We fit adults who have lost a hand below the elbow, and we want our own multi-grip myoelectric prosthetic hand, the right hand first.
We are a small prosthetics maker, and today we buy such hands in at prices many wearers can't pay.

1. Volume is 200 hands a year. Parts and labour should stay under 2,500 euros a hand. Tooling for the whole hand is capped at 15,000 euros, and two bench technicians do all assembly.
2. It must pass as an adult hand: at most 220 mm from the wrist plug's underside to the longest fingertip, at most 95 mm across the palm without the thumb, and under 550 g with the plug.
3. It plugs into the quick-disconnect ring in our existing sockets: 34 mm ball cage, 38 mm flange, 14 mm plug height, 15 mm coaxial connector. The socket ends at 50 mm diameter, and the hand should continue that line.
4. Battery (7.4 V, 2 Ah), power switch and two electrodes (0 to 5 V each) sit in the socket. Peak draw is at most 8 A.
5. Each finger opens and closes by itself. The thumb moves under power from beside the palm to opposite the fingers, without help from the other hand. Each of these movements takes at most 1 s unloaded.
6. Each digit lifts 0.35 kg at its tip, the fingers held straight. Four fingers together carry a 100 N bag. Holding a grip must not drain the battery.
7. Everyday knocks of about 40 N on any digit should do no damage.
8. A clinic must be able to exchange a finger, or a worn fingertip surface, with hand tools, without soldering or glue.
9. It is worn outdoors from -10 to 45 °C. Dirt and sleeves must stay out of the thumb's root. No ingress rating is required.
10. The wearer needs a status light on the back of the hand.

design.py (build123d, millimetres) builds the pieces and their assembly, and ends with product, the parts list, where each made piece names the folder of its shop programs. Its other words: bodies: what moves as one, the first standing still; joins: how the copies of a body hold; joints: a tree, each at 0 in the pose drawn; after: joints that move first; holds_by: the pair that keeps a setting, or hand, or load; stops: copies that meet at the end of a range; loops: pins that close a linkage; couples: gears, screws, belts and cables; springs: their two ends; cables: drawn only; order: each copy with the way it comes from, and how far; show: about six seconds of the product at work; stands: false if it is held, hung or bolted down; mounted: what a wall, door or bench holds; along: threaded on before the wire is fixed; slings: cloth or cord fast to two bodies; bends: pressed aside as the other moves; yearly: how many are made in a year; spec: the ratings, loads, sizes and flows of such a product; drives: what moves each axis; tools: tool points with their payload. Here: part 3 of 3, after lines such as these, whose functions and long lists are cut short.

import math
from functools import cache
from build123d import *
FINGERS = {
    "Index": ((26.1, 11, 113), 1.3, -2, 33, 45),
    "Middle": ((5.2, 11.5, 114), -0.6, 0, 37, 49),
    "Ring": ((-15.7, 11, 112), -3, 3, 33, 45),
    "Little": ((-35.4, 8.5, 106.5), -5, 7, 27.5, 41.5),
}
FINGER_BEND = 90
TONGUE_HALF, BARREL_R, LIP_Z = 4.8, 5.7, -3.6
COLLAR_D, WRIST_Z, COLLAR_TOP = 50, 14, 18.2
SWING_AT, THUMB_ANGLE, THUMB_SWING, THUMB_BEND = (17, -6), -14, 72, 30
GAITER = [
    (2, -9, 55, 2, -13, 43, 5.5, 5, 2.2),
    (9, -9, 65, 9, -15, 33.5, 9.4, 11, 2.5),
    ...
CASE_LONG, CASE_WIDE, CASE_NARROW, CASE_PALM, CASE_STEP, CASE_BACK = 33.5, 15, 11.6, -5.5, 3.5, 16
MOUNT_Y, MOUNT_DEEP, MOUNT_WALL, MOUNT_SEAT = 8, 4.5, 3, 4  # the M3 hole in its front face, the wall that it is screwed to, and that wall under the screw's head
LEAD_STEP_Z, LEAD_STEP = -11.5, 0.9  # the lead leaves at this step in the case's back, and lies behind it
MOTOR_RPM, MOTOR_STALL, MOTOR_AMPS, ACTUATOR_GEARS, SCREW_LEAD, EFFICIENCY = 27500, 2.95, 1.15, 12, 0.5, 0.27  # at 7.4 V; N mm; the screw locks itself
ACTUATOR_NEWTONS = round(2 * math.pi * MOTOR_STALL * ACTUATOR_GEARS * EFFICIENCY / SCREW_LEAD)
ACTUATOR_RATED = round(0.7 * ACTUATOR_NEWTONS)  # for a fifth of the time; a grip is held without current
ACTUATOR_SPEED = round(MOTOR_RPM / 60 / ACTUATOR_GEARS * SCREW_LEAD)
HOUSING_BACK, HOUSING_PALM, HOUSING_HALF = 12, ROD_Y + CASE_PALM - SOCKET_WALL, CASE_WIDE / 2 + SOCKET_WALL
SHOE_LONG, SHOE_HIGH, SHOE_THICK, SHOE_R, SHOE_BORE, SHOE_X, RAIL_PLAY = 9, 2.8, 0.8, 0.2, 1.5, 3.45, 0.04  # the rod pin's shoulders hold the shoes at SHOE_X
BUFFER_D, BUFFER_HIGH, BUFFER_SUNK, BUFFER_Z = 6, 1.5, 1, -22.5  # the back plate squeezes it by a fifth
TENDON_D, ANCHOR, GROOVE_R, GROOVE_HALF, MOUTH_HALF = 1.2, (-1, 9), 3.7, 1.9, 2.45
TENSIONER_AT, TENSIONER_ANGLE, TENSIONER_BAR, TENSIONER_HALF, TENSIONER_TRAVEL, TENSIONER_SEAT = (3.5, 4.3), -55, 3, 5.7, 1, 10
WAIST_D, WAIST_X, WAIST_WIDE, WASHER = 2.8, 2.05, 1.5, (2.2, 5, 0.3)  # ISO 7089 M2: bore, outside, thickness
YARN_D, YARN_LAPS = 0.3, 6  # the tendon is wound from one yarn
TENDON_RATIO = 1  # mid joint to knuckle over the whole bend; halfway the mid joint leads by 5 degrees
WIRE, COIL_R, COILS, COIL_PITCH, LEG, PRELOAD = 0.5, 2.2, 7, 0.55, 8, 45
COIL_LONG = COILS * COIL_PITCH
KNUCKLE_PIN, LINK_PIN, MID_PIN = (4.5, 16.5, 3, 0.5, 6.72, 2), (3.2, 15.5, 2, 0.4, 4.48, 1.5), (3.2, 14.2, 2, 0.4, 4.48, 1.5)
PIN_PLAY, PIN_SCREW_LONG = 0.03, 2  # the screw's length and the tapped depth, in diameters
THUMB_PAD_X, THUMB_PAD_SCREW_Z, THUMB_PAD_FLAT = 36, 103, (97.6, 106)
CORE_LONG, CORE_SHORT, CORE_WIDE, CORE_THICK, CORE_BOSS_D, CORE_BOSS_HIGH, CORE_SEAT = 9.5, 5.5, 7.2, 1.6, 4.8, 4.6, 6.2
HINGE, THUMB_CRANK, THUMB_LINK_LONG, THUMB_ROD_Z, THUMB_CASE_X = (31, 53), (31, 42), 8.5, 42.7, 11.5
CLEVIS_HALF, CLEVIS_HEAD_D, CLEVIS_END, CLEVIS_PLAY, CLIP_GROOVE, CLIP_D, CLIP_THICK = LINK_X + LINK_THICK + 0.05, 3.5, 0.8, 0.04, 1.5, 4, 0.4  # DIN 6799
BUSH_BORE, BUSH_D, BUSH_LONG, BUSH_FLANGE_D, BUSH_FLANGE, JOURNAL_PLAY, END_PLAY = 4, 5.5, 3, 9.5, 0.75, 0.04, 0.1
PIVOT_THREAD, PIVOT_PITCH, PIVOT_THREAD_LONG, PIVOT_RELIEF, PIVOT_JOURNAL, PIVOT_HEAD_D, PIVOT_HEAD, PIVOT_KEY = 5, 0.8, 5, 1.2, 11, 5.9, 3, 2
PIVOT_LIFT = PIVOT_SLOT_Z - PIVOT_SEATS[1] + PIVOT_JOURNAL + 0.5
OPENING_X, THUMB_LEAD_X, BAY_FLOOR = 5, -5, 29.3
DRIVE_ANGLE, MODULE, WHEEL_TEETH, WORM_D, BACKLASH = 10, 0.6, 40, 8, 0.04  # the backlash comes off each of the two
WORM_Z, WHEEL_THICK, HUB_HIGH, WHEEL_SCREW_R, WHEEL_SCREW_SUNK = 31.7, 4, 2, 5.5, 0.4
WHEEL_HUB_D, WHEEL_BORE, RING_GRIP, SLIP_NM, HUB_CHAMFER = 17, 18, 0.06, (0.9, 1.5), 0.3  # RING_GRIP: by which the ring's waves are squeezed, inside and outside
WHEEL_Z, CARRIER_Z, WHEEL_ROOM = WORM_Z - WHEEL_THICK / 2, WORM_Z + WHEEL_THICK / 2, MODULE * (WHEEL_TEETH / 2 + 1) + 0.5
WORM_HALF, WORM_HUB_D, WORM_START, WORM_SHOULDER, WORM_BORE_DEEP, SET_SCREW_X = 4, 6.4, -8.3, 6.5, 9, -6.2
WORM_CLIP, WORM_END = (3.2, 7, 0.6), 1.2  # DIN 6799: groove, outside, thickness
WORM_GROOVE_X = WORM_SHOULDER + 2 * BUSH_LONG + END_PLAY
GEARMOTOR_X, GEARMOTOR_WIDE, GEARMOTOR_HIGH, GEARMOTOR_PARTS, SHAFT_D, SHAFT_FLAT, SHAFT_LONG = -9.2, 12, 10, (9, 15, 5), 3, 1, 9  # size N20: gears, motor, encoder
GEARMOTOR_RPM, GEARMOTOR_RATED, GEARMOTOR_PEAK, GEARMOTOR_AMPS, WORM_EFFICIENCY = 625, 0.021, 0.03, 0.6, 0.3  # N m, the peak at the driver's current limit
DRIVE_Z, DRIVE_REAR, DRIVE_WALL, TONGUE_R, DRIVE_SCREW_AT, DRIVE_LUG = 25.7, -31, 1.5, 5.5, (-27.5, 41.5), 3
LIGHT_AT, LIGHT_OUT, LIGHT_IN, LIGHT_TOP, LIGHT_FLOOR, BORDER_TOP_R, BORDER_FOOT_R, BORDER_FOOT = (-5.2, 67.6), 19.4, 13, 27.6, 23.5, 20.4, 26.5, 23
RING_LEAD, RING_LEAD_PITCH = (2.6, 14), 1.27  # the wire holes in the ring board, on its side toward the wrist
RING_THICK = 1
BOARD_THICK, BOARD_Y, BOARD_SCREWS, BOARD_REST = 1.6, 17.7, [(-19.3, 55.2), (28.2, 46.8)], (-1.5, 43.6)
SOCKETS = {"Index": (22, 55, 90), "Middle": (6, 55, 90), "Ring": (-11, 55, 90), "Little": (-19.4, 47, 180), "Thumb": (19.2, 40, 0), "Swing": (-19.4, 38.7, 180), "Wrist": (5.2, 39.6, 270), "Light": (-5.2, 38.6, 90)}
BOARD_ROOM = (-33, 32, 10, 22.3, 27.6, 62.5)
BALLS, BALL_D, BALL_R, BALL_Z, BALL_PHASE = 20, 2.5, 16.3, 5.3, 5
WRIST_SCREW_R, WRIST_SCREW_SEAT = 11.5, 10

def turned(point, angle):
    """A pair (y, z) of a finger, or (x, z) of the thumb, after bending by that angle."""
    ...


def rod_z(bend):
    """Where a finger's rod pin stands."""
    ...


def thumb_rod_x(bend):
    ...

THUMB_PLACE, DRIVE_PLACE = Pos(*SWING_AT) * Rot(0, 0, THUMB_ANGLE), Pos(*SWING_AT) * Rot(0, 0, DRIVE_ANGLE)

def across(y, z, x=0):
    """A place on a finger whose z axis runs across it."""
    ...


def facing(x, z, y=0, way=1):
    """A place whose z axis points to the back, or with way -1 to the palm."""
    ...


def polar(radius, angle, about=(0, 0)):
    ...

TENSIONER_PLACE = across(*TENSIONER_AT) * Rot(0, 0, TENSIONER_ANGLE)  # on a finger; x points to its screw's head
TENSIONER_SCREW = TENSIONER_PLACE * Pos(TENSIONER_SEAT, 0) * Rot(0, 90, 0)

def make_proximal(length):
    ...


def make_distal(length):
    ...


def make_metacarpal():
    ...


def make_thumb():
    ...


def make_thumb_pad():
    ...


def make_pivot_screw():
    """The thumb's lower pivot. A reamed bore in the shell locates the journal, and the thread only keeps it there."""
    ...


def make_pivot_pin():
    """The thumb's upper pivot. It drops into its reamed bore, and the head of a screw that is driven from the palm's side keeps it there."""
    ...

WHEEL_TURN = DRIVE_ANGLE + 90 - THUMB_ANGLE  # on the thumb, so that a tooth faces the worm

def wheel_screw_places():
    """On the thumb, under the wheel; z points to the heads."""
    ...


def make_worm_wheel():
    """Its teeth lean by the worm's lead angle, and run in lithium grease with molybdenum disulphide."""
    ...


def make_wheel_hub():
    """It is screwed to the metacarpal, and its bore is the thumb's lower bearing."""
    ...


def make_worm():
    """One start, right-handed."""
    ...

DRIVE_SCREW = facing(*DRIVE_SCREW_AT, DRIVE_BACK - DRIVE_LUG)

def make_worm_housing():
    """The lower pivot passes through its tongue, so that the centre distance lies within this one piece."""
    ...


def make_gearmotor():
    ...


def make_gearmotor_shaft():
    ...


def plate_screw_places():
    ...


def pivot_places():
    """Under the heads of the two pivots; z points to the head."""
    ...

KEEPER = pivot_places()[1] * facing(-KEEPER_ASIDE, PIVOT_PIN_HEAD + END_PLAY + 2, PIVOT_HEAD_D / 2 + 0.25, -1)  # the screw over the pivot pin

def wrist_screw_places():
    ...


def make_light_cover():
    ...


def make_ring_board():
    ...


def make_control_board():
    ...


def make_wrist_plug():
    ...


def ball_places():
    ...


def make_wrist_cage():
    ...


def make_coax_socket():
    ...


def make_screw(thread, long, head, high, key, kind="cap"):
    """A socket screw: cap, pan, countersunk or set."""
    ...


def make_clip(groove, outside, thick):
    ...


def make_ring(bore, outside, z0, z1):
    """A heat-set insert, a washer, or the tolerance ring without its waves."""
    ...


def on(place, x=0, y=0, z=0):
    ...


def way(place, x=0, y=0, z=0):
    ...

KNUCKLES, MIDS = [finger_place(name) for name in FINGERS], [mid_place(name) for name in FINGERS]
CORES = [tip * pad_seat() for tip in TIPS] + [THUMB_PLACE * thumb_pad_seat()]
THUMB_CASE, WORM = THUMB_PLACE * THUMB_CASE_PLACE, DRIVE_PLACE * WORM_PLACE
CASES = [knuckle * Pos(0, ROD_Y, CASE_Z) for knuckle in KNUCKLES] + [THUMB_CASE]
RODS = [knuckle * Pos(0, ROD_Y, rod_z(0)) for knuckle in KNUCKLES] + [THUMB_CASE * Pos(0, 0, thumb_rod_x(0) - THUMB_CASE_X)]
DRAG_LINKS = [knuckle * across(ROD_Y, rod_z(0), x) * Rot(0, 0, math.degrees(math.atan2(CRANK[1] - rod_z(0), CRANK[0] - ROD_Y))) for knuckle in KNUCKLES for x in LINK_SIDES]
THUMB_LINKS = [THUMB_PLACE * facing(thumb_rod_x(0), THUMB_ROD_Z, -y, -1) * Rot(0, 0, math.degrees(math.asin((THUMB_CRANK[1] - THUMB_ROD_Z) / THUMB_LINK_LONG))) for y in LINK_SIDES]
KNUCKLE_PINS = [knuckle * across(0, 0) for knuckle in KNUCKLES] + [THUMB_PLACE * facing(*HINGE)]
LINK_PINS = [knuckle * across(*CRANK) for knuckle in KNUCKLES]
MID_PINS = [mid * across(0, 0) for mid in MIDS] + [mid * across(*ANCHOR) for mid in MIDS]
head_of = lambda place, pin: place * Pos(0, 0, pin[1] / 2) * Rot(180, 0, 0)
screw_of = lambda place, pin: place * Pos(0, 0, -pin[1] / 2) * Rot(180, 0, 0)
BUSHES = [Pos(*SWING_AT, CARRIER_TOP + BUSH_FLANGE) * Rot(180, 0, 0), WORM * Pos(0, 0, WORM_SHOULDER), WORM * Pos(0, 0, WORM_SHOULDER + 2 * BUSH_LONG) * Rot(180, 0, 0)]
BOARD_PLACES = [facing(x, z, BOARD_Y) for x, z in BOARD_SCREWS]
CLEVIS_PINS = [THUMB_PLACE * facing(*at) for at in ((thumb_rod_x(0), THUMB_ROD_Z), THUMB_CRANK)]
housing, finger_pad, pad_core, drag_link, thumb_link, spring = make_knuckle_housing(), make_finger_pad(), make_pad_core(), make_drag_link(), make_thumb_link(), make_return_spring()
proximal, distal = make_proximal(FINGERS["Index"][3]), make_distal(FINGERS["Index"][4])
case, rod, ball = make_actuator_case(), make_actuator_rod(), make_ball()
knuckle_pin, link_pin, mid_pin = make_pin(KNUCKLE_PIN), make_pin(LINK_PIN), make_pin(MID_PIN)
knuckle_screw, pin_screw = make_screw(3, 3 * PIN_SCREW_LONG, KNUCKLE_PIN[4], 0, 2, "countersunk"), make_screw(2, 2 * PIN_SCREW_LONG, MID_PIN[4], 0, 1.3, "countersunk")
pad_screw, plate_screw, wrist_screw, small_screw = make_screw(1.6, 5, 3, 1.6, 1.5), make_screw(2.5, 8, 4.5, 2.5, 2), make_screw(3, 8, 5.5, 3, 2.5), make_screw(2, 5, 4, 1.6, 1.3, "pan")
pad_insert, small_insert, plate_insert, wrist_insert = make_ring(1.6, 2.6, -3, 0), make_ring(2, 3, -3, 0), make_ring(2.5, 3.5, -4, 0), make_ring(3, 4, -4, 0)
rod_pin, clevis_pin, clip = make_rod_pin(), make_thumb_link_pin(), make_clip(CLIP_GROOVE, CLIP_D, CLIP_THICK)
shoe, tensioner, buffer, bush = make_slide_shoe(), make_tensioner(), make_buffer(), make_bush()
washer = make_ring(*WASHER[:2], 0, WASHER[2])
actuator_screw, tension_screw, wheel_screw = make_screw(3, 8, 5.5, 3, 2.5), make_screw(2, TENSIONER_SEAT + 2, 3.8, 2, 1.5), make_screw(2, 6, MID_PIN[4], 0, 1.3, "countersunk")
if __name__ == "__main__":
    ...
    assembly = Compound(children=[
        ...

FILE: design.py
        facing(*LIGHT_AT, LIGHT_FLOOR) * make_ring_board(),  # LED ring board-1
        facing(*LIGHT_AT, LIGHT_FLOOR + RING_THICK) * make_light_cover(),  # Light cover-1
        facing(0, 0, BOARD_Y) * make_control_board(),  # Control board-1
        *[place * small_insert for place in BOARD_PLACES],  # Small insert
        *[THUMB_PLACE * place * Pos(0, 0, -WHEEL_THICK) * small_insert for place in wheel_screw_places()],  # Small insert
        *[place * small_insert for place in [KEEPER]],  # Small insert
        *[place * small_screw for place in [*(place * Pos(0, 0, BOARD_THICK) for place in BOARD_PLACES), KEEPER]],  # Small screw
        Pos() * make_wrist_plug(),  # Wrist plug-1
        Pos() * make_wrist_cage(),  # Wrist ball cage-1
        *[place * ball for place in ball_places()],  # Wrist ball
        Pos() * make_coax_socket(),  # Coaxial socket-1
        *[place * wrist_insert for place in wrist_screw_places()],  # Wrist insert
        *[place * Pos(0, 0, WRIST_Z - WRIST_SCREW_SEAT) * wrist_screw for place in wrist_screw_places()],  # Wrist screw
        *[place * housing for place in KNUCKLES],  # Knuckle housing
        *[place * case for place in CASES],  # Actuator case
        *[place * rod for place in RODS],  # Actuator rod
        *[place * Pos(0, MOUNT_Y, MOUNT_SEAT) * actuator_screw for place in CASES],  # Actuator screw
        *[place * facing(0, BUFFER_Z, HOUSING_BACK - BUFFER_SUNK, -1) * buffer for place in KNUCKLES],  # Rubber buffer
        *[place * across(0, 0) * rod_pin for place in RODS[:4]],  # Rod pin
        *[place * across(0, 0, x) * shoe for place in RODS[:4] for x in (-SHOE_X - SHOE_THICK, SHOE_X)],  # Slide shoe
        *[place * TENSIONER_PLACE * tensioner for place in KNUCKLES],  # Tendon tensioner
        *[place * TENSIONER_SCREW * tension_screw for place in KNUCKLES],  # Tension screw
        *[place * TENSIONER_SCREW * Pos(0, 0, -WASHER[2]) * washer for place in KNUCKLES],  # Tension washer
        *[place * drag_link for place in DRAG_LINKS],  # Drag link
        KNUCKLES[0] * proximal,  # Finger proximal link-1
        KNUCKLES[1] * make_proximal(FINGERS["Middle"][3]),  # Middle finger proximal link-1
        KNUCKLES[2] * proximal,  # Finger proximal link-2
        KNUCKLES[3] * make_proximal(FINGERS["Little"][3]),  # Little finger proximal link-1
        MIDS[0] * distal,  # Finger distal link-1
        MIDS[1] * make_distal(FINGERS["Middle"][4]),  # Middle finger distal link-1
        MIDS[2] * distal,  # Finger distal link-2
        MIDS[3] * make_distal(FINGERS["Little"][4]),  # Little finger distal link-1
        *[place * spring for place in MIDS],  # Return spring
        *[place * finger_pad for place in CORES[:4]],  # Finger pad
        *[place * pad_core for place in CORES],  # Pad core
        *[place * Pos(0, 0, CORE_BOSS_HIGH) * pad_insert for place in CORES],  # Pad insert
        *[place * Pos(0, 0, CORE_SEAT) * pad_screw for place in CORES],  # Pad screw
        *[head_of(place, KNUCKLE_PIN) * knuckle_pin for place in KNUCKLE_PINS],  # Knuckle pin
        *[screw_of(place, KNUCKLE_PIN) * knuckle_screw for place in KNUCKLE_PINS],  # Knuckle screw
        *[head_of(place, LINK_PIN) * link_pin for place in LINK_PINS],  # Link pin
        *[head_of(place, MID_PIN) * mid_pin for place in MID_PINS],  # Mid pin
        *[screw_of(place, LINK_PIN) * pin_screw for place in LINK_PINS],  # Pin screw
        *[screw_of(place, MID_PIN) * pin_screw for place in MID_PINS],  # Pin screw
        THUMB_PLACE * make_metacarpal(),  # Thumb metacarpal-1
        THUMB_PLACE * make_thumb(),  # Thumb phalanx-1
        CORES[4] * make_thumb_pad(),  # Thumb pad-1
        *[place * thumb_link for place in THUMB_LINKS],  # Thumb link
        *[place * clevis_pin for place in CLEVIS_PINS],  # Thumb link pin
        *[place * Pos(0, 0, CLEVIS_HALF + 0.025) * Rot(0, 0, -90) * clip for place in CLEVIS_PINS],  # Thumb link clip
        *[place * bush for place in BUSHES],  # Flanged bush
        pivot_places()[0] * make_pivot_screw(),  # Swing pivot screw-1
        pivot_places()[0] * make_ring(PIVOT_THREAD, PIVOT_THREAD + 1, -PIVOT_THREAD_LONG, 0),  # Pivot insert-1
        pivot_places()[1] * make_pivot_pin(),  # Swing pivot pin-1
        THUMB_PLACE * Pos(0, 0, WORM_Z) * make_wheel_hub(),  # Wheel hub-1
        THUMB_PLACE * Pos(0, 0, WHEEL_Z) * make_ring(WHEEL_HUB_D - RING_GRIP, WHEEL_BORE + RING_GRIP, 0, WHEEL_THICK),  # Tolerance ring-1
        THUMB_PLACE * Pos(0, 0, WORM_Z) * Rot(0, 0, WHEEL_TURN) * make_worm_wheel(),  # Worm wheel-1
        *[THUMB_PLACE * place * Pos(0, 0, -WHEEL_SCREW_SUNK) * wheel_screw for place in wheel_screw_places()],  # Wheel screw
        DRIVE_PLACE * make_worm_housing(),  # Worm housing-1
        DRIVE_PLACE * DRIVE_SCREW * plate_insert,  # Drive insert-1
        DRIVE_PLACE * DRIVE_SCREW * Pos(0, 0, DRIVE_LUG) * plate_screw,  # Drive screw-1
        WORM * make_worm(),  # Worm-1
        WORM * Pos(0, 0, WORM_GROOVE_X + 0.025) * make_clip(*WORM_CLIP),  # Worm clip-1
        WORM * facing(0, SET_SCREW_X, SHAFT_FLAT + 2.5) * make_screw(2, 2.5, 2, 0, 0.9, "set"),  # Worm set screw-1
        WORM * Pos(0, 0, GEARMOTOR_X) * make_gearmotor(),  # Swing gearmotor-1
        WORM * Pos(0, 0, GEARMOTOR_X) * make_gearmotor_shaft(),  # Swing gearmotor shaft-1
    ])


# ---------------------------------------------------------------- product

PROXIMALS = ["Finger proximal link-1", "Middle finger proximal link-1", "Finger proximal link-2", "Little finger proximal link-1"]
DISTALS = [name.replace("proximal", "distal") for name in PROXIMALS]
PANELS = ["Gaiter-1", "Gaiter back-1"]
NAMES = [name.lower() for name in FINGERS]
NYLON, GREY, BLACK_STEEL = "#434345 plastic", "#8b8c9b plastic", "blackened steel"
ACTUATOR = f"micro linear servo actuator 7.4 V {MOTOR_AMPS} A, coreless brushed motor, {ACTUATOR_GEARS}:1 gears, self-locking lead screw, potentiometer, driver, 20 mm stroke, {ACTUATOR_NEWTONS} N, {ACTUATOR_SPEED} mm/s"
TOLERANCE_RING = f"corrugated stainless tolerance ring {WHEEL_HUB_D} x {WHEEL_BORE} x {WHEEL_THICK}, torque limiter, slips at {SLIP_NM[0]} to {SLIP_NM[1]} N m"
GEARMOTOR = f"N20 brushed DC motor 6 V with metal spur gears 50:1, {GEARMOTOR_RPM} rpm, {GEARMOTOR_RATED} N m rated, {GEARMOTOR_PEAK} N m at {GEARMOTOR_AMPS} A, with Hall encoder and suppression capacitor"
BUSH = f"flanged plain bush, self-lubricating polymer, {BUSH_BORE} x {BUSH_D} x {BUSH_LONG}"
WRIST = "quick-disconnect wrist plug with ball cage, detent and coaxial socket"
FINGER_RODS, THUMB_RODS = [rod_z(bend) for bend in range(FINGER_BEND + 1)], [thumb_rod_x(bend) for bend in range(-THUMB_BEND, THUMB_BEND + 1)]  # degree by degree
FINGERTIP_KG, HOOK_NEWTONS = 0.35, 100  # estimates: what one straight finger lifts, and a bag that hangs on the four proximal links
THUMB_NEWTONS = round(ACTUATOR_NEWTONS * (HINGE[1] - THUMB_CRANK[1]) / (THUMB_PAD_SCREW_Z - HINGE[1]))  # on its pad, with the actuator stalled


def copies(piece, *numbers):
    return [f"{piece}-{n}" for n in numbers]


def made(name, material, finish, **more):
    return {name: {"folder": name.lower().replace(" ", "_"), "material": material, "finish": finish, **more}}


def linear_drive(joint, n, rods):
    """The rod's lever changes as the joint closes. The torques are those of the shortest lever, and the speed is the mean"""
    steps = [abs(b - a) for a, b in zip(rods, rods[1:])]
    lever = math.degrees(min(steps)) / 1000
    return {"joint": joint, "by": [f"Actuator case-{n}", f"Actuator rod-{n}"], "rated": round(ACTUATOR_RATED * lever, 2), "peak": round(ACTUATOR_NEWTONS * lever, 2), "speed": round(ACTUATOR_SPEED * len(steps) / sum(steps))}


def put(names, direction=None, travel=15):
    return {"put": [names] if isinstance(names, str) else names, **({"from": list(direction), "travel": travel} if direction else {})}


def pad_steps(n, pad):
    """A core takes its insert, and the pad is moulded over it."""
    return {"group": f"pad {n}", "steps": [put(f"Pad core-{n}"), put(f"Pad insert-{n}", way(CORES[n - 1], z=1), 6), put(pad, way(CORES[n - 1], z=-1), 8)]}


def pin_steps(pin, screw, place):
    return [put(pin, way(place, z=1), 20), put(screw, way(place, z=-1), 10)]


def finger_steps(k):
    """A finger module is built on the bench."""
    n, name, frame = k + 1, NAMES[k], KNUCKLES[k]
    tip = [pad_steps(n, f"Finger pad-{n}"), put(DISTALS[k]), put(f"@pad {n}", way(CORES[k], z=-1), 10), put(f"Pad screw-{n}", way(CORES[k], z=1), 10)]
    drive = [put([f"Actuator case-{n}", f"Actuator rod-{n}"]), put(f"Rod pin-{n}", way(frame, x=1), 10),
             *[put(f"{piece}-{copy}", way(frame, x=side), 5) for piece in ("Drag link", "Slide shoe") for copy, side in ((2 * n - 1, -1), (2 * n, 1))]]
    return {"group": f"{name} finger", "steps": [
        put(f"Knuckle housing-{n}"),
        put(f"Rubber buffer-{n}", way(frame, y=1), 5),
        {"group": f"{name} drive", "steps": drive},
        put(f"@{name} drive", way(frame, z=-1), 46),
        put(f"Actuator screw-{n}", way(frame, z=1), 35),
        put(f"Tendon tensioner-{n}", way(frame, x=1)),
        put(f"Tension washer-{n}", way(frame * TENSIONER_SCREW, z=1), 10),
        put(f"Tension screw-{n}", way(frame * TENSIONER_SCREW, z=1), 20),
        put(PROXIMALS[k], way(frame, z=1), 30),
        *pin_steps(f"Knuckle pin-{n}", f"Knuckle screw-{n}", KNUCKLE_PINS[k]),
        *pin_steps(f"Link pin-{n}", f"Pin screw-{n}", LINK_PINS[k]),
        put(f"Return spring-{n}", way(frame, z=1), 18),
        {"group": f"{name} tip", "steps": tip},
        put(f"@{name} tip", way(frame, z=1), 20),
        *pin_steps(f"Mid pin-{n}", f"Pin screw-{n + 4}", MID_PINS[k]),
        *pin_steps(f"Mid pin-{n + 4}", f"Pin screw-{n + 8}", MID_PINS[k + 4]),
    ]}


def tendon(k, side):
    """One half of a finger's tendon, with its eye. It runs from the tensioner under the barrel, round the anchor pin and back.
    The tendon has no splice: like a bowstring, it is wound endless between two pegs from one Vectran yarn, whose ends are knotted and bonded, and is served into one cord with an eye at each end.
    The pegs set its length within 0.2, and it is bedded in at 400 N. The tension screw is turned until the straight finger's distal link just leaves its stop."""
    name, knuckle, mid, x, bear = NAMES[k], KNUCKLES[k], MIDS[k], side * 0.75, GROOVE_R + TENDON_D / 2
    lap, eye_d = (MID_PIN[0] + TENDON_D) / 2, round(1.15 * YARN_D * math.sqrt(YARN_LAPS), 2)
    throat = ["palm", on(knuckle, side * (WAIST_X - 0.2), *polar(WAIST_D + 1, 105, TENSIONER_AT)), way(knuckle, -0.05 * side, -0.25, 1)]
    round_waist = [["palm", on(knuckle, side * WAIST_X, *polar((WAIST_D + eye_d) / 2, angle, TENSIONER_AT)), way(knuckle, 0, *turned((0, 1), angle))] for angle in (180, 250, 320, 30)]
    return [{"d": d, "finish": "#3a3a3c plastic", "through": through} for d, through in (
        (TENDON_D, [throat, [f"{name} proximal", on(mid, x, -bear, LIP_Z), way(mid, 0, -0.25 + 0.1 * side, 1)],
                    [f"{name} distal", on(mid, x, ANCHOR[0] - side * lap, ANCHOR[1] + 0.3 * side), way(mid, 0, 0.55 - 0.35 * side, 1)]]),
        (eye_d, [[*throat[:2], way(knuckle, 0, -0.25, -1)], *round_waist, throat]))]


LEAD_Y, LOOP_Y, PLUG_REACH, PLUG_PITCH, CORE_D, CORE_STEP = BOARD_Y + BOARD_THICK + 0.8, BOARD_ROOM[3] - 0.6, 2.2, 1.2, 0.6, 0.65
WRIST_REACH, WRIST_PITCH, WRIST_CORE_D = 5.2, 2, 1.1  # the inlet's larger plug, and its 22 AWG cores


def socket(name, reach=PLUG_REACH, pitch=PLUG_PITCH):
    """Where a lead enters its plug on the control board."""
    x, z, angle = SOCKETS[name]
    dx, dz = turned((1, 0), angle)
    return "palm", (x + reach * dx, LEAD_Y, z + reach * dz), (-dx, 0, -dz), (dz * pitch, 0, -dx * pitch)


def lead_exit(body, case, pitch):
    """Where its lead leaves an actuator."""
    return body, on(case, 0, CASE_BACK - LEAD_STEP / 2, LEAD_STEP_Z), way(case, z=-1), way(case, x=pitch)


def lead(count, *through, d=CORE_D):
    """The cores of one lead, side by side. Each point: body, place, direction, and the step from core to core."""
    return [{"d": d, "finish": f"{colour} plastic", "through": [[body, list(Vector(at) + Vector(step) * (k - (count - 1) / 2)), list(toward)] for body, at, toward, step in through]}
            for k, colour in enumerate(("red", "black", "yellow", "white", "blue")[:count])]


product = {
    "name": "Myoelectric prosthetic hand",
    "yearly": 200,
    "pieces": {
        **made("Palm shell", "PA12", NYLON), **made("Back plate", "PA12", "#38383a plastic"), **made("Knuckle housing", "PA12", NYLON),
        **{name: piece for link in PROXIMALS + DISTALS for name, piece in made(link[:-2], "PA12", NYLON).items()},
        **made("Thumb metacarpal", "PA12", NYLON), **made("Thumb phalanx", "PA12", NYLON), **made("Pad core", "PA12", NYLON), **made("Worm housing", "PA12", NYLON),
        **made("Finger pad", "silicone", GREY), **made("Thumb pad", "silicone", GREY), **made("Palm pad", "rubber CR", "#48484b plastic"),
        **made("Gaiter", "fabric", "#333336 plastic"), **made("Gaiter back", "fabric", "#333336 plastic"), **made("Gaiter rim", "rubber CR", "#2f2f32 plastic"),
        **made("Light cover", "resin", "#19b8ff plastic"),
        **made("Drag link", "stainless spring steel 301", BLACK_STEEL), **made("Thumb link", "stainless spring steel 301", BLACK_STEEL), **made("Slide shoe", "phosphor bronze", "bronze"),
        **{name: piece for pin in ("Knuckle pin", "Link pin", "Mid pin", "Thumb link pin", "Swing pivot screw", "Swing pivot pin", "Tendon tensioner", "Worm") for name, piece in made(pin, "stainless steel 303", "stainless steel").items()},
        **made("Return spring", "spring steel", BLACK_STEEL, flexible=True), **made("Worm wheel", "phosphor bronze", "bronze"), **made("Wheel hub", "phosphor bronze", "bronze"), **made("Rod pin", "stainless steel 420", "stainless steel"),
        **made("Control board", "FR4", "green plastic"), **made("LED ring board", "FR4", "white plastic"),
        "Actuator case": {"bought": ACTUATOR, "finish": "black plastic", "material": "PA6-GF30", "grams": 19,
                          "threads": [{"male": False, "d": 3, "pitch": 0.5, "from": [0, MOUNT_Y, 0], "to": [0, MOUNT_Y, -MOUNT_DEEP]}]},
        "Actuator rod": {"bought": ACTUATOR, "finish": "#3c3c3e plastic", "material": "stainless steel 304", "grams": 3},
        "Swing gearmotor": {"bought": GEARMOTOR, "finish": "steel", "material": "steel DC01", "grams": 10},
        "Swing gearmotor shaft": {"bought": GEARMOTOR, "finish": "steel", "material": "steel C45", "grams": 0.7},
        "Wrist plug": {"bought": WRIST, "finish": BLACK_STEEL, "material": "stainless steel 304", "grams": 50},
        "Wrist ball cage": {"bought": WRIST, "finish": BLACK_STEEL, "material": "stainless steel 304", "grams": 9},
        "Wrist ball": {"bought": WRIST, "finish": "chrome", "material": "stainless steel 420", "grams": 0.06},
        "Coaxial socket": {"bought": WRIST, "finish": "black plastic", "material": "PBT-GF30", "grams": 5},
        "Flanged bush": {"bought": BUSH, "finish": "dark grey plastic", "material": "PA6-GF30", "grams": 0.1},
        "Tolerance ring": {"bought": TOLERANCE_RING, "finish": "stainless steel", "material": "stainless spring steel 301", "grams": 0.3},
        "Rubber buffer": {"bought": f"FOOT {BUFFER_D}x{BUFFER_HIGH}"},
        "Thumb link clip": {"bought": f"DIN6799 {CLIP_GROOVE}"}, "Worm clip": {"bought": f"DIN6799 {WORM_CLIP[0]}"}, "Pivot insert": {"bought": f"INSERT M{PIVOT_THREAD}x{PIVOT_THREAD_LONG}"},
        # The screws of the barrel pins, actuators, tensioners, worm, wheel and wrist go in with thread lock.
        "Actuator screw": {"bought": "ISO4762 M3x8", "finish": BLACK_STEEL}, "Tension washer": {"bought": "ISO7089 M2", "finish": BLACK_STEEL}, "Tension screw": {"bought": f"ISO4762 M2x{TENSIONER_SEAT + 2}", "finish": BLACK_STEEL},
        "Wheel screw": {"bought": "ISO10642 M2x6", "finish": "stainless steel"}, "Worm set screw": {"bought": "ISO4026 M2x2.5"}, "Drive screw": {"bought": "ISO4762 M2.5x8", "finish": BLACK_STEEL},
        "Knuckle screw": {"bought": f"ISO10642 M3x{3 * PIN_SCREW_LONG}", "finish": "stainless steel"}, "Pin screw": {"bought": f"ISO10642 M2x{2 * PIN_SCREW_LONG}", "finish": "stainless steel"},
        "Pad screw": {"bought": "ISO4762 M1.6x5", "finish": BLACK_STEEL}, "Plate screw": {"bought": "ISO4762 M2.5x8", "finish": BLACK_STEEL},
        "Wrist screw": {"bought": "ISO4762 M3x8", "finish": BLACK_STEEL}, "Small screw": {"bought": "ISO7045 M2x5"}, "Drive insert": {"bought": "INSERT M2.5x4"},
        "Pad insert": {"bought": "INSERT M1.6x3"}, "Small insert": {"bought": "INSERT M2x3"}, "Plate insert": {"bought": "INSERT M2.5x4"}, "Wrist insert": {"bought": "INSERT M3x4"},
    },
    # The barrel pins, the rod pins and the thumb link's pins float in their bores, and each is listed with one of its links
    "bodies": {
        "socket ring": ["Wrist ball cage-1", *copies("Wrist ball", *range(1, BALLS + 1))],
        "palm": ["Palm shell-1", "Back plate-1", "Palm pad-1", "Gaiter-1", "Gaiter back-1", "Gaiter rim-1", "LED ring board-1", "Light cover-1", "Control board-1", "Wrist plug-1", "Coaxial socket-1",
                 "Worm housing-1", "Swing gearmotor-1", "Drive insert-1", "Drive screw-1", *copies("Flanged bush", 2, 3), *copies("Plate insert", *range(1, 6)), *copies("Plate screw", *range(1, 6)),
                 *copies("Small insert", 1, 2, 5), *copies("Small screw", 1, 2, 3), "Swing pivot screw-1", "Pivot insert-1", "Swing pivot pin-1",
                 *[name for piece in ("Wrist insert", "Wrist screw", "Knuckle housing", "Rubber buffer", "Actuator case", "Actuator screw", "Tendon tensioner", "Tension screw", "Tension washer") for name in copies(piece, 1, 2, 3, 4)]],
        **{body: parts for n, name in enumerate(NAMES, 1) for body, parts in {
            f"{name} rod": [f"Actuator rod-{n}", f"Rod pin-{n}"],
            f"{name} shoes": copies("Slide shoe", 2 * n - 1, 2 * n),
            f"{name} drag links": copies("Drag link", 2 * n - 1, 2 * n),
            f"{name} proximal": [PROXIMALS[n - 1], f"Knuckle pin-{n}", f"Knuckle screw-{n}", f"Link pin-{n}", f"Pin screw-{n}", f"Return spring-{n}"],
            f"{name} distal": [DISTALS[n - 1], f"Finger pad-{n}", f"Pad core-{n}", f"Pad insert-{n}", f"Pad screw-{n}", *copies("Mid pin", n, n + 4), *copies("Pin screw", n + 4, n + 8)]}.items()},
        "thumb metacarpal": ["Thumb metacarpal-1", "Actuator case-5", "Actuator screw-5", "Flanged bush-1", "Worm wheel-1", "Tolerance ring-1", "Wheel hub-1", *copies("Wheel screw", 1, 2), *copies("Small insert", 3, 4)],
        "thumb rod": ["Actuator rod-5", "Thumb link pin-1", "Thumb link clip-1"],
        "thumb links": copies("Thumb link", 1, 2),
        "thumb": ["Thumb phalanx-1", "Thumb pad-1", "Pad core-5", "Pad insert-5", "Pad screw-5", "Knuckle pin-5", "Knuckle screw-5", "Thumb link pin-2", "Thumb link clip-2"],
        "swing worm": ["Swing gearmotor shaft-1", "Worm-1", "Worm set screw-1", "Worm clip-1"],
    },
    "joins": [
        ["Palm pad-1", "Palm shell-1", "glue"], ["Light cover-1", "Back plate-1", "glue"], ["Gaiter rim-1", "Palm shell-1", "glue"], [*PANELS, "sew"],
        *[[panel, other, how] for panel in PANELS for other, how in (("Palm shell-1", "glue"), ("Thumb phalanx-1", "glue"), ("Gaiter rim-1", "sew"))],
        *[[f"Rubber buffer-{n}", f"Knuckle housing-{n}", "glue"] for n in range(1, 5)],
        *[[name, "Palm shell-1", "press"] for name in copies("Plate insert", *range(1, 6)) + copies("Small insert", 1, 2, 5) + copies("Wrist insert", 1, 2, 3, 4) + ["Pivot insert-1", "Drive insert-1"]],
        *[[name, "Thumb metacarpal-1", "press"] for name in copies("Small insert", 3, 4) + ["Flanged bush-1"]],
        *[[name, "Worm housing-1", "press"] for name in copies("Flanged bush", 2, 3)],
        *[[f"Pad insert-{n}", f"Pad core-{n}", "press"] for n in range(1, 6)],
        *[[f"Finger pad-{n}", f"Pad core-{n}", "overmould"] for n in range(1, 5)], ["Thumb pad-1", "Pad core-5", "overmould"],
        ["Tolerance ring-1", "Wheel hub-1", "press"], ["Worm wheel-1", "Tolerance ring-1", "press"],
        *[[f"Thumb link clip-{n}", f"Thumb link pin-{n}", "snap"] for n in (1, 2)], ["Worm clip-1", "Worm-1", "snap"],
    ],

    "joints": [
        {"name": "wrist", "type": "hinge", "on": "socket ring", "moves": "palm", "at": [0, 0, BALL_Z], "axis": [0, 0, 1], "holds_by": ["Wrist ball cage-1", "Wrist plug-1"]},
        *[joint for k, name in enumerate(NAMES) for joint in (
            {"name": f"{name} knuckle", "type": "hinge", "on": "palm", "moves": f"{name} proximal", "at": on(KNUCKLES[k]), "axis": way(KNUCKLES[k], x=1), "range": [0, FINGER_BEND]},
            {"name": f"{name} mid joint", "type": "hinge", "on": f"{name} proximal", "moves": f"{name} distal", "at": on(MIDS[k]), "axis": way(MIDS[k], x=1), "range": [0, FINGER_BEND]},
            {"name": f"{name} rod", "type": "slide", "on": "palm", "moves": f"{name} rod", "at": on(RODS[k]), "axis": way(RODS[k], z=1)},
            {"name": f"{name} shoes", "type": "slide", "on": "palm", "moves": f"{name} shoes", "at": on(RODS[k]), "axis": way(RODS[k], z=1)},
            {"name": f"{name} drag links", "type": "hinge", "on": f"{name} rod", "moves": f"{name} drag links", "at": on(RODS[k]), "axis": way(RODS[k], x=1)})],
        {"name": "thumb swing", "type": "hinge", "on": "palm", "moves": "thumb metacarpal", "at": on(THUMB_PLACE, z=THUMB_ROD_Z), "axis": [0, 0, -1], "range": [0, THUMB_SWING]},
        {"name": "thumb bend", "type": "hinge", "on": "thumb metacarpal", "moves": "thumb", "at": on(KNUCKLE_PINS[4]), "axis": way(THUMB_PLACE, y=-1), "range": [-THUMB_BEND, THUMB_BEND],
         "after": {"thumb swing": THUMB_SWING}},  # unswung, the thumb closes on the palm's edge at 25 degrees
        {"name": "thumb rod", "type": "slide", "on": "thumb metacarpal", "moves": "thumb rod", "at": on(RODS[4]), "axis": way(RODS[4], z=1)},
        {"name": "thumb links", "type": "hinge", "on": "thumb rod", "moves": "thumb links", "at": on(RODS[4]), "axis": way(RODS[4], x=1)},
        {"name": "swing worm", "type": "hinge", "on": "palm", "moves": "swing worm", "at": on(WORM), "axis": way(WORM, z=1)},
    ],
    "stops": [{"joint": f"{name} {joint}", "at": 0, "between": pair} for k, name in enumerate(NAMES) for joint, pair in (("knuckle", [PROXIMALS[k], f"Knuckle housing-{k + 1}"]), ("mid joint", [DISTALS[k], PROXIMALS[k]]))]
             + [{"joint": "thumb bend", "at": -THUMB_BEND, "between": ["Thumb phalanx-1", "Thumb metacarpal-1"]}, {"joint": "thumb swing", "at": 0, "between": ["Thumb metacarpal-1", "Palm shell-1"]}],
    "loops": [*[{"between": [f"{name} drag links", f"{name} proximal"], "at": on(LINK_PINS[k]), "axis": way(LINK_PINS[k], z=1)} for k, name in enumerate(NAMES)],
              *[{"between": [f"{name} rod", f"{name} shoes"], "at": on(RODS[k]), "axis": way(RODS[k], x=1)} for k, name in enumerate(NAMES)],
              {"between": ["thumb links", "thumb"], "at": on(THUMB_PLACE * facing(*THUMB_CRANK)), "axis": way(THUMB_PLACE, y=1)}],
    "couples": [*[{"follows": f"{name} mid joint", "drive": f"{name} knuckle", "ratio": TENDON_RATIO, "cable": True} for name in NAMES],
                {"follows": "swing worm", "drive": "thumb swing", "ratio": -WHEEL_TEETH, "between": ["Worm-1", "Worm wheel-1"]}],
    "springs": [{"copy": f"Return spring-{k + 1}", "from": [f"{name} proximal", on(MIDS[k], -COIL_LONG / 2, COIL_R, -LEG)], "to": [f"{name} distal", on(MIDS[k], COIL_LONG / 2, COIL_R, LEG)]} for k, name in enumerate(NAMES)],
    "slings": [[panel, "palm", "thumb"] for panel in PANELS],
    "bends": [[panel, name] for panel in PANELS for name in ("Thumb metacarpal-1", "Actuator screw-5", "Actuator rod-5", "Thumb link pin-1", "Thumb link clip-1", *copies("Thumb link", 1, 2))],
    "drives": [*[linear_drive(f"{name} knuckle", n, FINGER_RODS) for n, name in enumerate(NAMES, 1)], linear_drive("thumb bend", 5, THUMB_RODS),
               {"joint": "thumb swing", "by": ["Swing gearmotor-1", "Swing gearmotor shaft-1"], "rated": round(GEARMOTOR_RATED * WHEEL_TEETH * WORM_EFFICIENCY, 2),
                "peak": round(GEARMOTOR_PEAK * WHEEL_TEETH * WORM_EFFICIENCY, 2), "speed": round(GEARMOTOR_RPM * 6 / WHEEL_TEETH)}],
    "tools": [{"on": pad, "at": on(core, z=-4), "payload_kg": FINGERTIP_KG} for pad, core in zip([*copies("Finger pad", 1, 2, 3, 4), "Thumb pad-1"], CORES)],
    # Electrics. The cells (7.4 V, 2 Ah), the power switch that stops all drives and the two electrodes sit in the wearer's socket.
    # Rails: VBAT 7.4 V, 6.5 A with all motors stalled, from the coaxial socket through fuse, reverse-polarity FET and shunt; +5V 1 A from a step-down converter and +3V3 0.25 A from a regulator, both on the control board.
    # Index, middle, ring, little and thumb actuator (1.15 A stalled): each has its driver inside, and gets VBAT through a load switch and a 2 A fuse of its own, a pulse output and an analogue input for its potentiometer, by a four-core lead.
    # Swing gearmotor: a short-proof H-bridge that limits it to 0.6 A and reports its current, pulsed to 6 V, and +3V3 and a counter input for its encoder, by a five-core lead. LED ring: +5V and a data output, by a three-core lead.
    # Electrodes: two analogue inputs of 0 to 5 V, each with a divider to ground, by the four-core wrist lead. The lead screws and the worm hold a grip, so there is no brake.
    # The controller switches each drive off 0.3 s after its own potentiometer or encoder stands still, and checks that at the shunt; if it hangs, its independent watchdog resets it, and all five switches and the H-bridge drop out.
    # Both boards are coated, and the plugs go in with dielectric grease. The finger joints are open, and the hand has no ingress rating.
    "cables": [
        *[cord for k in range(4) for side in (1, -1) for cord in tendon(k, side)],
        *[core for k, name in enumerate(FINGERS) for core in lead(4, lead_exit("palm", CASES[k], CORE_STEP), socket(name))],
        *lead(4, lead_exit("thumb metacarpal", THUMB_CASE, CORE_STEP),
              ("thumb metacarpal", on(THUMB_CASE, CASE_WIDE / 2, CASE_BACK - LEAD_STEP / 2, THUMB_LEAD_X - THUMB_CASE_X), way(THUMB_CASE, x=1), way(THUMB_CASE, z=CORE_STEP)),
              ("palm", (28.5, 5.5, 46), (0.2, 0.1, -1), (0, -CORE_STEP, 0)), ("palm", (28, 11.5, 39.8), (0, 1, 0), (0, 0, -CORE_STEP)), socket("Thumb")),
        *lead(5, ("palm", on(WORM, 0, GEARMOTOR_HIGH / 2, GEARMOTOR_X - sum(GEARMOTOR_PARTS) + 2), (-0.3, 0.2, 1), way(WORM, x=-CORE_STEP)),
              ("palm", (-25, 11, 40.4), (0, 1, 0), (0, 0, CORE_STEP)), ("palm", (-26, 17, SOCKETS["Swing"][1] + 0.5), (0, 1, 0), (0, 0, CORE_STEP)), socket("Swing")),
        # The wrist lead passes under and behind the worm housing.
        *lead(4, ("palm", (0, 0, WRIST_Z + 2), (0, 0, 1), (-PLUG_PITCH, 0, 0)), ("palm", (1.5, 6, 22.8), (0.2, 1, 0), (-PLUG_PITCH, 0, 0)), ("palm", (3.5, 15, 22.8), (0.2, 1, 0), (-PLUG_PITCH, 0, 0)),
              ("palm", (4.8, 19.8, 28), (0.1, 0.1, 1), (-PLUG_PITCH, 0, 0)), socket("Wrist", WRIST_REACH, WRIST_PITCH), d=WRIST_CORE_D),
        # The light's lead lies in a loop over the board, so that the back plate lifts far enough to unplug it.
        *lead(3, ("palm", (LIGHT_AT[0] + RING_LEAD[0], LIGHT_FLOOR, LIGHT_AT[1] - RING_LEAD[1]), (0.3, -1, 0), (0, 0, RING_LEAD_PITCH)),
              ("palm", (10, LOOP_Y, 53), (1, 0, 0), (0, 0, CORE_STEP)), ("palm", (19, LOOP_Y, 49.5), (0, 0, -1), (CORE_STEP, 0, 0)), ("palm", (2, LOOP_Y, 46.5), (-1, 0, 0), (0, 0, -CORE_STEP)), socket("Light")),
    ],
    "order": [
        put("Palm shell-1"),
        *[put(f"Plate insert-{n}", way(place, z=1), 8) for n, place in enumerate(plate_screw_places(), 1)],
        put(copies("Small insert", 1, 2), (0, 1, 0)), put("Drive insert-1", way(DRIVE_PLACE, y=1)), put([*copies("Wrist insert", 1, 2, 3, 4), "Pivot insert-1"], (0, 0, -1), 16), put("Small insert-5", (0, -1, 0)),
        {"group": "thumb", "steps": [
            put("Thumb metacarpal-1"), put("Flanged bush-1", (0, 0, 1), 6), put(copies("Small insert", 3, 4), (0, 0, -1), 6),
            {"group": "wheel", "steps": [put("Wheel hub-1"), put("Tolerance ring-1", (0, 0, 1), 8), put("Worm wheel-1", (0, 0, -1), 8)]}, put("@wheel", (0, 0, -1), 8), put(copies("Wheel screw", 1, 2), (0, 0, -1), 10),
            put(["Actuator case-5", "Actuator rod-5"], way(THUMB_PLACE, x=-1), 42), put("Actuator screw-5", way(THUMB_PLACE, x=1), 30),
            {"group": "thumb tip", "steps": [pad_steps(5, "Thumb pad-1"), put("Thumb phalanx-1"), put("@pad 5", way(CORES[4], z=-1), 12), put("Pad screw-5", way(CORES[4], z=1), 12)]},
            put("@thumb tip", way(THUMB_PLACE, x=1), 25), *pin_steps("Knuckle pin-5", "Knuckle screw-5", KNUCKLE_PINS[4]),
            put(copies("Thumb link", 1, 2), (0, 0, -1), 12), put(copies("Thumb link pin", 1, 2), way(THUMB_PLACE, y=-1), 12), put(copies("Thumb link clip", 1, 2), (0, 0, -1), 8)]},
        put("@thumb", way(THUMB_PLACE, x=1), 50),
        {"put": ["Swing pivot pin-1"], "path": [[0, 0, PIVOT_LIFT], [0, -24, 0]]}, put("Small screw-3", (0, -1, 0)),
        {"group": "swing drive", "steps": [
            put("Worm housing-1"), put("Flanged bush-2", way(WORM, z=-1), 45), put("Flanged bush-3", way(WORM, z=1), 6), put("Worm-1", way(WORM, z=-1), 50), put("Worm clip-1", way(WORM, x=-1), 8),
            put(["Swing gearmotor-1", "Swing gearmotor shaft-1"], way(WORM, z=-1), 35), put("Worm set screw-1", (0, 0, 1), 8)]},
        put("@swing drive", way(DRIVE_PLACE, y=1), 42), put("Swing pivot screw-1", (0, 0, -1), 24), put("Drive screw-1", way(DRIVE_PLACE, y=1), 20),
        put(["Wrist plug-1", "Wrist ball cage-1", "Coaxial socket-1", *copies("Wrist ball", *range(1, BALLS + 1))], (0, 0, -1), 10), put(copies("Wrist screw", 1, 2, 3, 4), (0, 0, -1), 22),
        put("Control board-1", (0, 1, 0)), put(copies("Small screw", 1, 2), (0, 1, 0), 10),
        *[step for k, name in enumerate(NAMES) for step in (finger_steps(k), put(f"@{name} finger", way(KNUCKLES[k], y=1), 30))],
        put("Palm pad-1", (0, -1, 0), 30),
        {"group": "gaiter", "steps": [put("Gaiter-1"), put("Gaiter back-1", way(THUMB_PLACE, y=1), 20), {"put": ["Gaiter rim-1"], "along": "Gaiter-1"}]}, {"put": ["@gaiter"], "along": "Thumb phalanx-1"},
        {"group": "back", "steps": [put("Back plate-1"), put("LED ring board-1", (0, 1, 0), 8), put("Light cover-1", (0, 1, 0), 8)]},
        put("@back", (0, 1, 0), 20),
        *[put(f"Plate screw-{n}", way(place, z=1), 20) for n, place in enumerate(plate_screw_places(), 1)],
    ],
    "show": [
        {"move": {"thumb swing": THUMB_SWING, "thumb bend": -25}, "seconds": 0.9},
        {"move": {"index knuckle": 52, "thumb bend": -10}, "seconds": 0.9},
        {"move": {"index knuckle": 0, "thumb bend": -THUMB_BEND}, "seconds": 0.7},
        {"move": {"thumb swing": 0, "wrist": -35}, "seconds": 0.7},
        {"move": {**{f"{name} knuckle": 85 for name in NAMES}, "thumb bend": 5}, "seconds": 1.2},
        {"light": True, "seconds": 0.5},
        {"move": {**{f"{name} knuckle": 0 for name in NAMES}, "thumb bend": 0, "wrist": 0}, "seconds": 1.2},
    ],
    "stands": False,
    "mounted": ["Wrist ball cage-1"],
    "spec": {"grams": 483, "size": [110, None, 200], "volts": 7.4, "celsius": [-10, 45],
             "loads": [{"on": link, "newtons": HOOK_NEWTONS / 4, "way": way(frame, y=1), "at": on(frame, 0, -8, 20)} for link, frame in zip(PROXIMALS, KNUCKLES)]
             + [{"on": "Thumb phalanx-1", "newtons": THUMB_NEWTONS, "way": way(THUMB_PLACE, x=1), "at": on(THUMB_PLACE, THUMB_PAD_X, 0, THUMB_PAD_SCREW_Z)},
                {"on": "Thumb phalanx-1", "newtons": round(1000 * SLIP_NM[1] / THUMB_PAD_X), "way": way(THUMB_PLACE, y=-1), "at": on(THUMB_PLACE, THUMB_PAD_X, 0, GAITER[-1][2])}]},  # a knock from the side, until the wheel slips
}
